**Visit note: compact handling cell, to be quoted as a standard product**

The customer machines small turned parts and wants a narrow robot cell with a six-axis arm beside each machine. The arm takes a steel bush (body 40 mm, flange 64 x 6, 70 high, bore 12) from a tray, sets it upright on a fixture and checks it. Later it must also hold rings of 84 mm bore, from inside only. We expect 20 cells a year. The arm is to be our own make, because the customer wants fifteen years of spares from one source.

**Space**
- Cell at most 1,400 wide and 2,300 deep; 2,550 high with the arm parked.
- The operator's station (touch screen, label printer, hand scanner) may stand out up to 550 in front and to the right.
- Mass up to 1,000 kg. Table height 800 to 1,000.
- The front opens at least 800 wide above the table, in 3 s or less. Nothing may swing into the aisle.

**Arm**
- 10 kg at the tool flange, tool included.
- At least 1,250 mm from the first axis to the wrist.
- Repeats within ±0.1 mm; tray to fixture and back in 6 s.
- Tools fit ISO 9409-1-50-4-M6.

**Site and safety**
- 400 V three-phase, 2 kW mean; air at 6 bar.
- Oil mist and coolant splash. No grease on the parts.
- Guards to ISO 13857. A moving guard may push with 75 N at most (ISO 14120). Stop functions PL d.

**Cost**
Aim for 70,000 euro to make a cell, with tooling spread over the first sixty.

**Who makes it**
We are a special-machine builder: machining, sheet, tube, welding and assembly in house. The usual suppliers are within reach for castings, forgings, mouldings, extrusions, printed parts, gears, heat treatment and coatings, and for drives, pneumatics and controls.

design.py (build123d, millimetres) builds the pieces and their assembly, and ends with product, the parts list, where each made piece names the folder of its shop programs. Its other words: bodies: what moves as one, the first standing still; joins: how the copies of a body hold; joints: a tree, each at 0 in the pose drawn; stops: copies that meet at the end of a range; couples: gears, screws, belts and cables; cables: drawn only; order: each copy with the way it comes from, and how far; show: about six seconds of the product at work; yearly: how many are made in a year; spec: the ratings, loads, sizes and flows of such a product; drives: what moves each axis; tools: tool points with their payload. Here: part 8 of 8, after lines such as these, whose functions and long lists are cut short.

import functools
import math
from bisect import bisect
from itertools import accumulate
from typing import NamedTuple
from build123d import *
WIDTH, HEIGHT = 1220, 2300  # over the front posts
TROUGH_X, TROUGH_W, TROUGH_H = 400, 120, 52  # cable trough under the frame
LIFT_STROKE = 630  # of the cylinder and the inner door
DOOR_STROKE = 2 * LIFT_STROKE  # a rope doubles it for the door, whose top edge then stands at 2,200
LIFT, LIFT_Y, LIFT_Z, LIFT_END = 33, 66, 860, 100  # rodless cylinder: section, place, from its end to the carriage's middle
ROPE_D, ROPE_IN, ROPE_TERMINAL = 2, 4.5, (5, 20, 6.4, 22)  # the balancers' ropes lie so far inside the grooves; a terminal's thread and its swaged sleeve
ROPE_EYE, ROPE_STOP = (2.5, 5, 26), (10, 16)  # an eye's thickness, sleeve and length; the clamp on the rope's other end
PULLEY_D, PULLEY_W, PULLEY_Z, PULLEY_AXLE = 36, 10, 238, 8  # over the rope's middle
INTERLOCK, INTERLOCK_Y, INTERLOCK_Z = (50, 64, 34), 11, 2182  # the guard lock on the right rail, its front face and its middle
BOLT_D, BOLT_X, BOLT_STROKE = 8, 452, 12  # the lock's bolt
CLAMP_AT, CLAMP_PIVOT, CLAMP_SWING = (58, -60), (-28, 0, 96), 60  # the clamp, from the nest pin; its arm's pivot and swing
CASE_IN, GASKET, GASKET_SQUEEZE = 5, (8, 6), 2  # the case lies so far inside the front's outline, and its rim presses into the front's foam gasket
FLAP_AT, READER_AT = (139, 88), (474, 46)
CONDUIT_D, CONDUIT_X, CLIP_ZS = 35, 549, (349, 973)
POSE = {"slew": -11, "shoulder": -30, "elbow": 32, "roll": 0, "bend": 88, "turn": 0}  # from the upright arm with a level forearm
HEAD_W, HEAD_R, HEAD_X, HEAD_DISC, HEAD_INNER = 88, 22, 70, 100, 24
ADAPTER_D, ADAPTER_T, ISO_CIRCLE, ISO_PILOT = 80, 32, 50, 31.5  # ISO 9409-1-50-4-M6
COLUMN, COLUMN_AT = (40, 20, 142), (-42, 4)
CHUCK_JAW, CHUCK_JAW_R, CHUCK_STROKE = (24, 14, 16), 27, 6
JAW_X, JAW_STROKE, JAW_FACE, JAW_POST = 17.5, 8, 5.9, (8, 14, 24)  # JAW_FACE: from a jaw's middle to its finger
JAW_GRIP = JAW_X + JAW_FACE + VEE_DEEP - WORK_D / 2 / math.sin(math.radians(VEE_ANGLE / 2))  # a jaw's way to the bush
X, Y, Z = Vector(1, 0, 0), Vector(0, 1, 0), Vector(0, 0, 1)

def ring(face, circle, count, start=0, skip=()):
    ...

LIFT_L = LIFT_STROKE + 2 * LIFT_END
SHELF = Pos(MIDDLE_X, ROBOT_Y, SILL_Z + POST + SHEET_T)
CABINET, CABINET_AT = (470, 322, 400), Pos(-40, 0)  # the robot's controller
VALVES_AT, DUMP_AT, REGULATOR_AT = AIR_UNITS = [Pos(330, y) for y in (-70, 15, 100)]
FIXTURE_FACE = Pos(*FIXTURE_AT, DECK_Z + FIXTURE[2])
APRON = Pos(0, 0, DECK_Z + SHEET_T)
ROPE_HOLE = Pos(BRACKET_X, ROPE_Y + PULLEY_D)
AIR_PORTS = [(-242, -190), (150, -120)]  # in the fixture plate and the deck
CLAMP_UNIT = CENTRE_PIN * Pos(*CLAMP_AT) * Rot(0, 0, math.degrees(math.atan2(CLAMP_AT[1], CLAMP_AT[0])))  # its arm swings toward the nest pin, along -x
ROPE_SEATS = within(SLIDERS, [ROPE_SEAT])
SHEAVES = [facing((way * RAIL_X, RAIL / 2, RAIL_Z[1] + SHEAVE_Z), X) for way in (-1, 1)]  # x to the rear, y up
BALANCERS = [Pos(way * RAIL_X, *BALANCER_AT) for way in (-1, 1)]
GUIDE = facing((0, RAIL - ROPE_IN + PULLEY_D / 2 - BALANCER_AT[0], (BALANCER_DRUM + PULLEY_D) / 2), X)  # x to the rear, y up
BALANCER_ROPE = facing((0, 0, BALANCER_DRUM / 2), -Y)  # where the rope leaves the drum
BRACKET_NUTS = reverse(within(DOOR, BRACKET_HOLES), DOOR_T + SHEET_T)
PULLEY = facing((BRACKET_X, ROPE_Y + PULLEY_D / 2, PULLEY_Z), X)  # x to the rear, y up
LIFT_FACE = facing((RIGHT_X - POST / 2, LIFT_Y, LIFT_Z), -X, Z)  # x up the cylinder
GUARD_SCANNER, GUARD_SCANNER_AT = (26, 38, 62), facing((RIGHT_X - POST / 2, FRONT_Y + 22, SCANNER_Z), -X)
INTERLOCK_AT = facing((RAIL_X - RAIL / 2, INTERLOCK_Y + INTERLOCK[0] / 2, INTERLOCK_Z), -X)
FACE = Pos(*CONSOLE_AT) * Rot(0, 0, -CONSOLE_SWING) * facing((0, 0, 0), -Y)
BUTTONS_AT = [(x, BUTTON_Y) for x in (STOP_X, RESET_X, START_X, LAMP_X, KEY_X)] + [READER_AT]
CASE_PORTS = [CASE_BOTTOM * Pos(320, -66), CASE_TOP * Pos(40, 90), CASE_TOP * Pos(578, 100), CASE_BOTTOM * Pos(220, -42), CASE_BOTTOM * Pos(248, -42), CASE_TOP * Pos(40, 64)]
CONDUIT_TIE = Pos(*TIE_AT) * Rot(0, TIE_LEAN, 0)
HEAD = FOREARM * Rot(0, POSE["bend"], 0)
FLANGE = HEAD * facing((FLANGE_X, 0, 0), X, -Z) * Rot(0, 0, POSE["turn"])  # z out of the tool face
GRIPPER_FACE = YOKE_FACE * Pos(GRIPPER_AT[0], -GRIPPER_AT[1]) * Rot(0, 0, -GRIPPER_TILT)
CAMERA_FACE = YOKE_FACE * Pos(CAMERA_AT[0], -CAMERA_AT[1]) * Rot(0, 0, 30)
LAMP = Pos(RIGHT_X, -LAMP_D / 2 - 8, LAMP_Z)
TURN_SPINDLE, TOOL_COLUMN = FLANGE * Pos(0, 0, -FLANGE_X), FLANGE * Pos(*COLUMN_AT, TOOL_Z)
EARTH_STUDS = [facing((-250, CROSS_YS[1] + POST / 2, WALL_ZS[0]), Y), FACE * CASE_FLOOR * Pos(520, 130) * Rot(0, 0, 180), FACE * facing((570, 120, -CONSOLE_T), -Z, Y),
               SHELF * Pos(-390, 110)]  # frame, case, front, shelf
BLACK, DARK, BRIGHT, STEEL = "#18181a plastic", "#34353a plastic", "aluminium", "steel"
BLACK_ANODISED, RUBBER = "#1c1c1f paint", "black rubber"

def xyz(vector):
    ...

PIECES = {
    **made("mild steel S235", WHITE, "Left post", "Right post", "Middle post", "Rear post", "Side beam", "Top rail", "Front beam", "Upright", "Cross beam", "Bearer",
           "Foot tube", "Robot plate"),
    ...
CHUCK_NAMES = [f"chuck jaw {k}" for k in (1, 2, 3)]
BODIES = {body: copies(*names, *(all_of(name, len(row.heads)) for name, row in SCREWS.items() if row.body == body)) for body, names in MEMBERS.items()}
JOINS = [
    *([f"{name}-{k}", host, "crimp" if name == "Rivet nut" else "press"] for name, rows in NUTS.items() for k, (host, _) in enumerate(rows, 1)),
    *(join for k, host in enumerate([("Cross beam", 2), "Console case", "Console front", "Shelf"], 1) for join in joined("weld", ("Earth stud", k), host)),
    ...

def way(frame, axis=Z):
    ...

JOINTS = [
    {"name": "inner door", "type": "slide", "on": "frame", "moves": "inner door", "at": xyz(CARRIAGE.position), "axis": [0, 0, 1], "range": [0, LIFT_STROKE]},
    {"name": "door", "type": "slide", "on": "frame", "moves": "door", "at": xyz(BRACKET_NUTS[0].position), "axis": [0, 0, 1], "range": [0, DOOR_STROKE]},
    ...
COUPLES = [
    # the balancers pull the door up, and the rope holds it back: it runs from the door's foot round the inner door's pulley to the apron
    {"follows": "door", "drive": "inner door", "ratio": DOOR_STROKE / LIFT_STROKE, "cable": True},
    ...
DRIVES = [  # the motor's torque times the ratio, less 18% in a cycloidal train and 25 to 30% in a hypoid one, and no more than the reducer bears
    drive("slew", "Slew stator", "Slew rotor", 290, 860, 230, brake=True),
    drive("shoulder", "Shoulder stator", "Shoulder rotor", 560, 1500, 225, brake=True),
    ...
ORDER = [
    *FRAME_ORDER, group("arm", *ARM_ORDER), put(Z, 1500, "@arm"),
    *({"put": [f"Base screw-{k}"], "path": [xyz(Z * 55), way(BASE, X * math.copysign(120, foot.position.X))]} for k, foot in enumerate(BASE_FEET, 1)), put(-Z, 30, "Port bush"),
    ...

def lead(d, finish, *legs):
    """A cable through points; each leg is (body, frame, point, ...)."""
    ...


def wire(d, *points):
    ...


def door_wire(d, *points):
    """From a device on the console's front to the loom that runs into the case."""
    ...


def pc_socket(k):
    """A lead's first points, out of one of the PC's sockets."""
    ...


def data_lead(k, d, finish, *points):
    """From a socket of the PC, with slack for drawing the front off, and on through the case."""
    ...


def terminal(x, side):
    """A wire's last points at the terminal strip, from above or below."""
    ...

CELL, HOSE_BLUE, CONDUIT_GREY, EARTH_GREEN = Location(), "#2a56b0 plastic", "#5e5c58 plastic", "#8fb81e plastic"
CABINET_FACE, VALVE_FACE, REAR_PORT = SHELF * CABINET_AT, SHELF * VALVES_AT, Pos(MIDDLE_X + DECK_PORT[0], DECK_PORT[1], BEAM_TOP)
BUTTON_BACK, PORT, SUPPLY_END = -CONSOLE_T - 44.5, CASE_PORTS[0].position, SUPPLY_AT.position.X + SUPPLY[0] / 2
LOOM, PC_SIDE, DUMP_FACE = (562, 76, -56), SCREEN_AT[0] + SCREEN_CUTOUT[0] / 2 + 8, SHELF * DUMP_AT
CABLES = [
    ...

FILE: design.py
    *(lead(d, RUBBER, ("head", HEAD, (HEAD_INNER - 4, 8, -k)), ("flange", FLANGE, (k, 8, 0), (k, 8, 46), (4 + k, 50, 70), (4 + k, 104, 66)),
           ("flange", FLANGE * GRIPPER_FACE, (0, 44, 20 - 2 * k), (0, 38, 20 - 2 * k))) for d, k in ((4, -4), (4, 0), (3, 4))),
    lead(4, RUBBER, ("head", HEAD, (HEAD_INNER - 4, 0, 6)), ("flange", FLANGE, (-8, 2, 0), (-8, 4, 50), (-8, 24, 84)), ("flange", TOOL_COLUMN, (COLUMN[0] / 2 + 4, 24, 50))),
    *(lead(5, finish, ("head", HEAD, (HEAD_INNER - 4, k / 2, -6)),
           ("flange", FLANGE, (7, k / 2 - 4, 0), (7, k / 2 - 4, 44), (4, 26, 64 + k / 2), (-8, 62, 46 + k), (-26, 80, k - 30), (-26, 112, k - 44), (-22, 150, k - 14), (-8, 190, 30 + k), (4, 222, 60 + k)),
           ("flange", FLANGE * CAMERA_FACE, (-14, -k / 2, 20)))
      for k, finish in ((0, RUBBER), (9, "#8d8a6a plastic"))),

    # fixture, door and guard
    *(lead(9, RUBBER, ("frame", VALVE_FACE, (x, -20, 60), (x, -40, 300)), ("frame", FIXTURE_FACE, (AIR_PORTS[0][0] + x + 140, 140, -130), (AIR_PORTS[0][0] + x, AIR_PORTS[0][1], -60),
           (AIR_PORTS[0][0] + x, AIR_PORTS[0][1], 10), (-195 + x, -194, high), (-115 - 2 * x, -204, 16), (-30, -222 - x, 12)),
           ("frame", FIXTURE_FACE * CLAMP_UNIT, (-20 - x, -40, 30))) for x, high in ((-6, 76), (6, 48))),
    *(lead(7, finish, ("frame", VALVE_FACE, (20 + x, -20, 60), (20 + x, -40, 300)), ("frame", FIXTURE_FACE, (260, 120, -130), (AIR_PORTS[1][0] + x, AIR_PORTS[1][1], -60),
           (AIR_PORTS[1][0] + x, AIR_PORTS[1][1], 4), (132 + x, -172, 44 + x)), ("frame", FIXTURE_FACE * CLAMP_UNIT, (24 + x, 24, 30))) for x, finish in ((-5, HOSE_BLUE), (5, RUBBER))),
    *(lead(6, HOSE_BLUE, ("frame", VALVE_FACE, (30, -35, z), (40, -140, z + 40)), ("frame", CELL, (490, 300, 700), (500, 112, 730), (503, 95, 855), (503, 95, LIFT_Z + end - 14)),
           ("frame", LIFT_FACE, (end, LIFT / 2, LIFT / 2))) for z, end in ((20, 30), (40, LIFT_L - 30))),
    lead(8, HOSE_BLUE, ("frame", SHELF * REGULATOR_AT, (0, -25, 40)), ("frame", DUMP_FACE, (0, 25, 40))),
    lead(8, HOSE_BLUE, ("frame", DUMP_FACE, (0, -25, 40)), ("frame", VALVE_FACE, (0, 35, 40))),
    lead(6, HOSE_BLUE, ("frame", SHELF * REGULATOR_AT, (42, 0, 40), (72, -26, 40)), ("frame", VALVE_FACE, (74, 26, 40), (45, 0, 40))),
    lead(6, RUBBER, ("frame", CABINET_FACE, (CABINET[0] / 2, 15, 90)), ("frame", DUMP_FACE, (-38, 0, 90))),
    lead(6, RUBBER, ("frame", CABINET_FACE, (CABINET[0] / 2, -70, 40)), ("frame", VALVE_FACE, (-45, 0, 40))),
    lead(5, RUBBER, ("frame", CABINET_FACE, (CABINET[0] / 2, 100, 60)), ("frame", SHELF * REGULATOR_AT, (-42, 0, 60))),
    lead(5, "#e8a31c plastic", ("frame", GUARD_SCANNER_AT, (0, GUARD_SCANNER[1] / 2 + 24, 48), (0, 66, 46), (20, 130, 14)), ("frame", CELL, (512, 96, 1800), (512, 96, 855), (506, 116, 720), (480, 400, 690)),
         ("frame", CABINET_FACE, (CABINET[0] / 2 + 60, -120, 330), (CABINET[0] / 2, -120, 320))),
    lead(4, RUBBER, ("frame", INTERLOCK_AT, (INTERLOCK[0] / 2, 0, 10), (INTERLOCK[0] / 2 + 14, 2, 6)), ("frame", CELL, (496, 95, 2150), (517, 96, 2080), (517, 96, 2020), (517, 96, 920), (517, 96, 855), (513, 116, 714), (488, 400, 680)),
         ("frame", CABINET_FACE, (CABINET[0] / 2 + 60, -140, 310), (CABINET[0] / 2, -140, 300))),
    lead(3, RUBBER, ("frame", LIFT_FACE, (16, LIFT / 2, 27)), ("frame", CELL, (493, 95, 862), (493, 96, 800), (488, 116, 726), (464, 400, 700)),
         ("frame", CABINET_FACE, (CABINET[0] / 2 + 60, -100, 350), (CABINET[0] / 2, -100, 340))),
    *({"d": ROPE_D, "finish": STEEL, "through": [
        ["frame", xyz((balancer * BALANCER_ROPE).position), way(BALANCER_ROPE)],
        *(["frame", xyz(place.position), way(place, -Y)] for place in ring(balancer * GUIDE, PULLEY_D, 8, 180)[2::-1]),
        *(["frame", xyz(place.position), way(place, Y)] for place in ring(sheave, PULLEY_D, 8)[:5]),
        ["door", xyz((seat * Pos(0, 0, ROPE_TERMINAL[3])).position), [0, 0, -1]]]} for balancer, sheave, seat in zip(BALANCERS, SHEAVES, ROPE_SEATS)),
    {"d": ROPE_D, "finish": STEEL, "through": [
        ["door", xyz((BRACKET_NUTS[0] * Pos(0, ROPE_EYE[2], ROPE_EYE[1] / 2)).position), [0, 0, -1]],
        *(["inner door", xyz(place.position), way(place, Y)] for place in ring(PULLEY, PULLEY_D, 8, 180)[:5]),
        ["frame", xyz((APRON * ROPE_HOLE * Pos(0, 0, ROPE_STOP[1])).position), [0, 0, 1]]]},

    # console
    lead(CONDUIT_D, RUBBER, ("frame", FACE, PORT + Y * 6, PORT - Y * 4, (270, -30, -66), (120, -22, -66)),
         ("frame", CELL, (560, -56, 1160), (CONDUIT_X, -20, 1080), *((CONDUIT_X, -20, z) for z in CLIP_ZS[::-1]), (524, -30, 286), *((CONDUIT_TIE * Pos(0, 0, z)).position for z in (24, -12)), (436, -16, 180), (TROUGH_X + 10, 70, 168),
          *((TROUGH_X, y, 168) for y in (180, 290, 800, 900)), (TROUGH_X, 1020, 230), (330, 1080, 380)), ("frame", CABINET_FACE, (190, -CABINET[1] / 2 - 50, 110), (190, -CABINET[1] / 2, 110))),
    wire(7, PORT, PORT + Y * 60, (440, 110, -94), (520, 158, -94), (518, 190, -100), (SUPPLY_END, 194, -100)),
    wire(4, (SUPPLY_END, 238, -100), (508, 248, -100), (498, 300, -100), *terminal(40, -1)),
    wire(10, PORT - X * 9, (306, 120, -90), (316, 290, -100), *terminal(-45, -1)),  # stop, reset, key and enabling switch
    lead(12, RUBBER, ("frame", FACE, LOOM, (568, 130, -50), (568, 190, -46)), ("frame", FACE, (540, 270, -94), (560, 350, -98), (566, 430, -84), (526, 490, -98), *terminal(45, 1))),
    *(door_wire(4, (x, y, BUTTON_BACK), (x + 6, y - 4, -60), (x + 30, 70, -62)) for x, y in BUTTONS_AT[:5]),
    door_wire(6, *pc_socket(0), (538, 130, -50)),
    wire(3, (CASE_IN, 148, -60), (34, 152, -74), (280, 310, -100), *terminal(-30, -1)),
    lead(3, EARTH_GREEN, ("frame", FACE, (SUPPLY_END, 180, -106), (498, 170, -108), (474, 144, -112)), ("frame", EARTH_STUDS[1], (32, 0, 3), (17.8, 0, 3))),
    lead(3, EARTH_GREEN, ("frame", FACE, (SUPPLY_END, 182, -100), (520, 200, -84), (562, 300, -72), (580, 290, -36)), ("frame", EARTH_STUDS[2], (70, 0, 14), (30, 0, 5), (17.8, 0, 3))),
    wire(6, (437.5, CASE_IN, -66), (437.5, 14, -66), (432, 44, -80), (350, 120, -100), (338, 290, -100), *terminal(-15, -1)),
    wire(4, *terminal(-45, 1)[::-1], (120, 500, -90), (42.5, 536, -90), (42.5, 561, -90), (42.5, 581, -90), (58, 597, -76), (74, 579, -62)),
    lead(5, RUBBER, ("frame", FACE, *terminal(-25, 1)[::-1], (120, 516, -100), (40, 536, -92), (37.5, 561, -90), (37.5, 583, -90), (36, 640, -96)), ("frame", LAMP, (0, -6, -110), (0, 0, -46))),
    # the PC's leads: dock, monitor, card reader, printer, network and field bus, service socket, programming socket
    data_lead(1, 5, RUBBER, (556, 420, -74), (576, 520, -96), (578, 548, -100), (578, 561, -100), (578, 581, -100), (570, 595, -88), (554, 587, -76)),
    data_lead(2, 5, RUBBER, (536, 450, -72), (470, 522, -72), (110, 526, -70), (58, 528, -66), (40, 552, -64), (40, 562, -64), (40, 584, -64), (42, 630, -84), (56, 664, -76), (60, 670, -52)),
    data_lead(3, 3, RUBBER, (510, 352, -74), (330, 364, -72), (70, 392, -72), (26, 398, -54), (CASE_IN, 398, -50)),
    data_lead(4, 4, RUBBER, (526, 340, -80), (500, 312, -74), (490, 200, -72), (456, 70, -76), (443.5, 16, -66), (443.5, CASE_IN, -66)),
    *(data_lead(k, 7, finish, (522, 352, -100), (470, 358, -104), (x + 110, 344, -106), (x + 54, 270, -106), (x + 30, 110, -94), (x + 2, 34, -50), (x, CASE_IN, -42), (x + 4, -14, -42), (x + 34, -sag, -42),
                (300, -30, -52), PORT - Y * 14)
      for k, finish, x, sag in zip((5, 6), ("#e8641c plastic", "#8a9a80 plastic"), (port.position.X for port in CASE_PORTS[3:5]), (36, 28))),
    lead(4, RUBBER, ("frame", FACE, *pc_socket(7), (372, 128, -60), (430, 62, -74), (READER_AT[0] - 6, READER_AT[1] + 2, -66), (*READER_AT, BUTTON_BACK))),
    lead(5, RUBBER, ("frame", FACE, *pc_socket(8), (186, 132, -54), (FLAP_AT[0] + 10, FLAP_AT[1] + 14, -54), (FLAP_AT[0], FLAP_AT[1] + 8, -26))),
]

# Taught points, slew to turn: the fingers hold the top 30 of a flanged bush that is 70 high, square to the sloping tray and plumb over the nest pin; and 90 above each.
# The controller moves in a straight line between the two. Gripping so, the rest of the tool passes 50 over the tray's rim and 14 over the other bushes.
AT_TRAY, OVER_TRAY, AT_FIXTURE, OVER_FIXTURE = (dict(zip(POSE, angles)) for angles in (
    (22.94, 60.43, 20.94, -46.57, -170.77, 9.06), (22.8, 51.6, 21, -47.9, -164.8, 15.7), (-11.72, 61.42, 25.2, -50.73, -177.13, 1.06), (-11.7, 51, 26.5, -51.2, -171.4, 8.1)))

product = {
    "name": "Compact robot cell with a six-axis arm",
    "yearly": 20,
    "pieces": PIECES,
    "bodies": BODIES,
    "joins": JOINS,
    "joints": JOINTS,
    "stops": [{"joint": "door", "at": 0, "between": ["Slider-1", "Door buffer-1"]}, {"joint": "door", "at": DOOR_STROKE, "between": ["Slider-1", "Top buffer-1"]},
              *({"joint": "inner door", "at": end, "between": ["Lift carriage-1", "Lift barrel-1"]} for end in (0, LIFT_STROKE)),
              *({"joint": "door lock", "at": end, "between": ["Lock bolt-1", "Door switch-1"]} for end in (0, BOLT_STROKE)),
              *({"joint": name, "at": end, "between": [f"Jaw-{k}", "Gripper-1"]} for k, name in enumerate(("right jaw", "left jaw"), 1) for end in (0, JAW_STROKE)),
              *({"joint": name, "at": end, "between": [f"Chuck jaw-{k}", "Chuck-1"]} for k, name in enumerate(CHUCK_NAMES, 1) for end in (0, CHUCK_STROKE))],
    "couples": COUPLES,
    "drives": DRIVES,
    "tools": [{"on": "Flange-1", "at": xyz(FLANGE.position), "payload_kg": 10}],
    "cables": CABLES,
    "order": ORDER,
    "show": [
        {"move": {"inner door": LIFT_STROKE}, "seconds": 2.6}, {"move": {"door lock": BOLT_STROKE}, "seconds": 0.2},
        {"move": OVER_TRAY, "seconds": 0.8}, {"move": AT_TRAY, "seconds": 0.3},
        {"move": dict.fromkeys(("right jaw", "left jaw"), round(JAW_GRIP, 1)), "seconds": 0.2},
        {"move": OVER_TRAY, "seconds": 0.3}, {"move": OVER_FIXTURE, "seconds": 0.8}, {"move": AT_FIXTURE, "seconds": 0.3},
        {"move": {"clamp": CLAMP_SWING}, "seconds": 0.3}, {"move": {"right jaw": 0, "left jaw": 0}, "seconds": 0.2},
        {"move": OVER_FIXTURE, "seconds": 0.3}, {"move": dict.fromkeys(POSE, 0), "seconds": 0.8},
        {"move": dict.fromkeys(CHUCK_NAMES, CHUCK_STROKE), "seconds": 0.2}, {"move": {"clamp": 0, **dict.fromkeys(CHUCK_NAMES, 0)}, "seconds": 0.3},
        {"move": {"door lock": 0}, "seconds": 0.2}, {"move": {"inner door": 0}, "seconds": 2.6},
    ],
    "spec": {"size": [None, None, HEIGHT], "grams": 850000,
             "volts": 400, "watts": 2000, "mates": [["Tool adapter-1", f"PCD {ISO_CIRCLE}"]]},
}
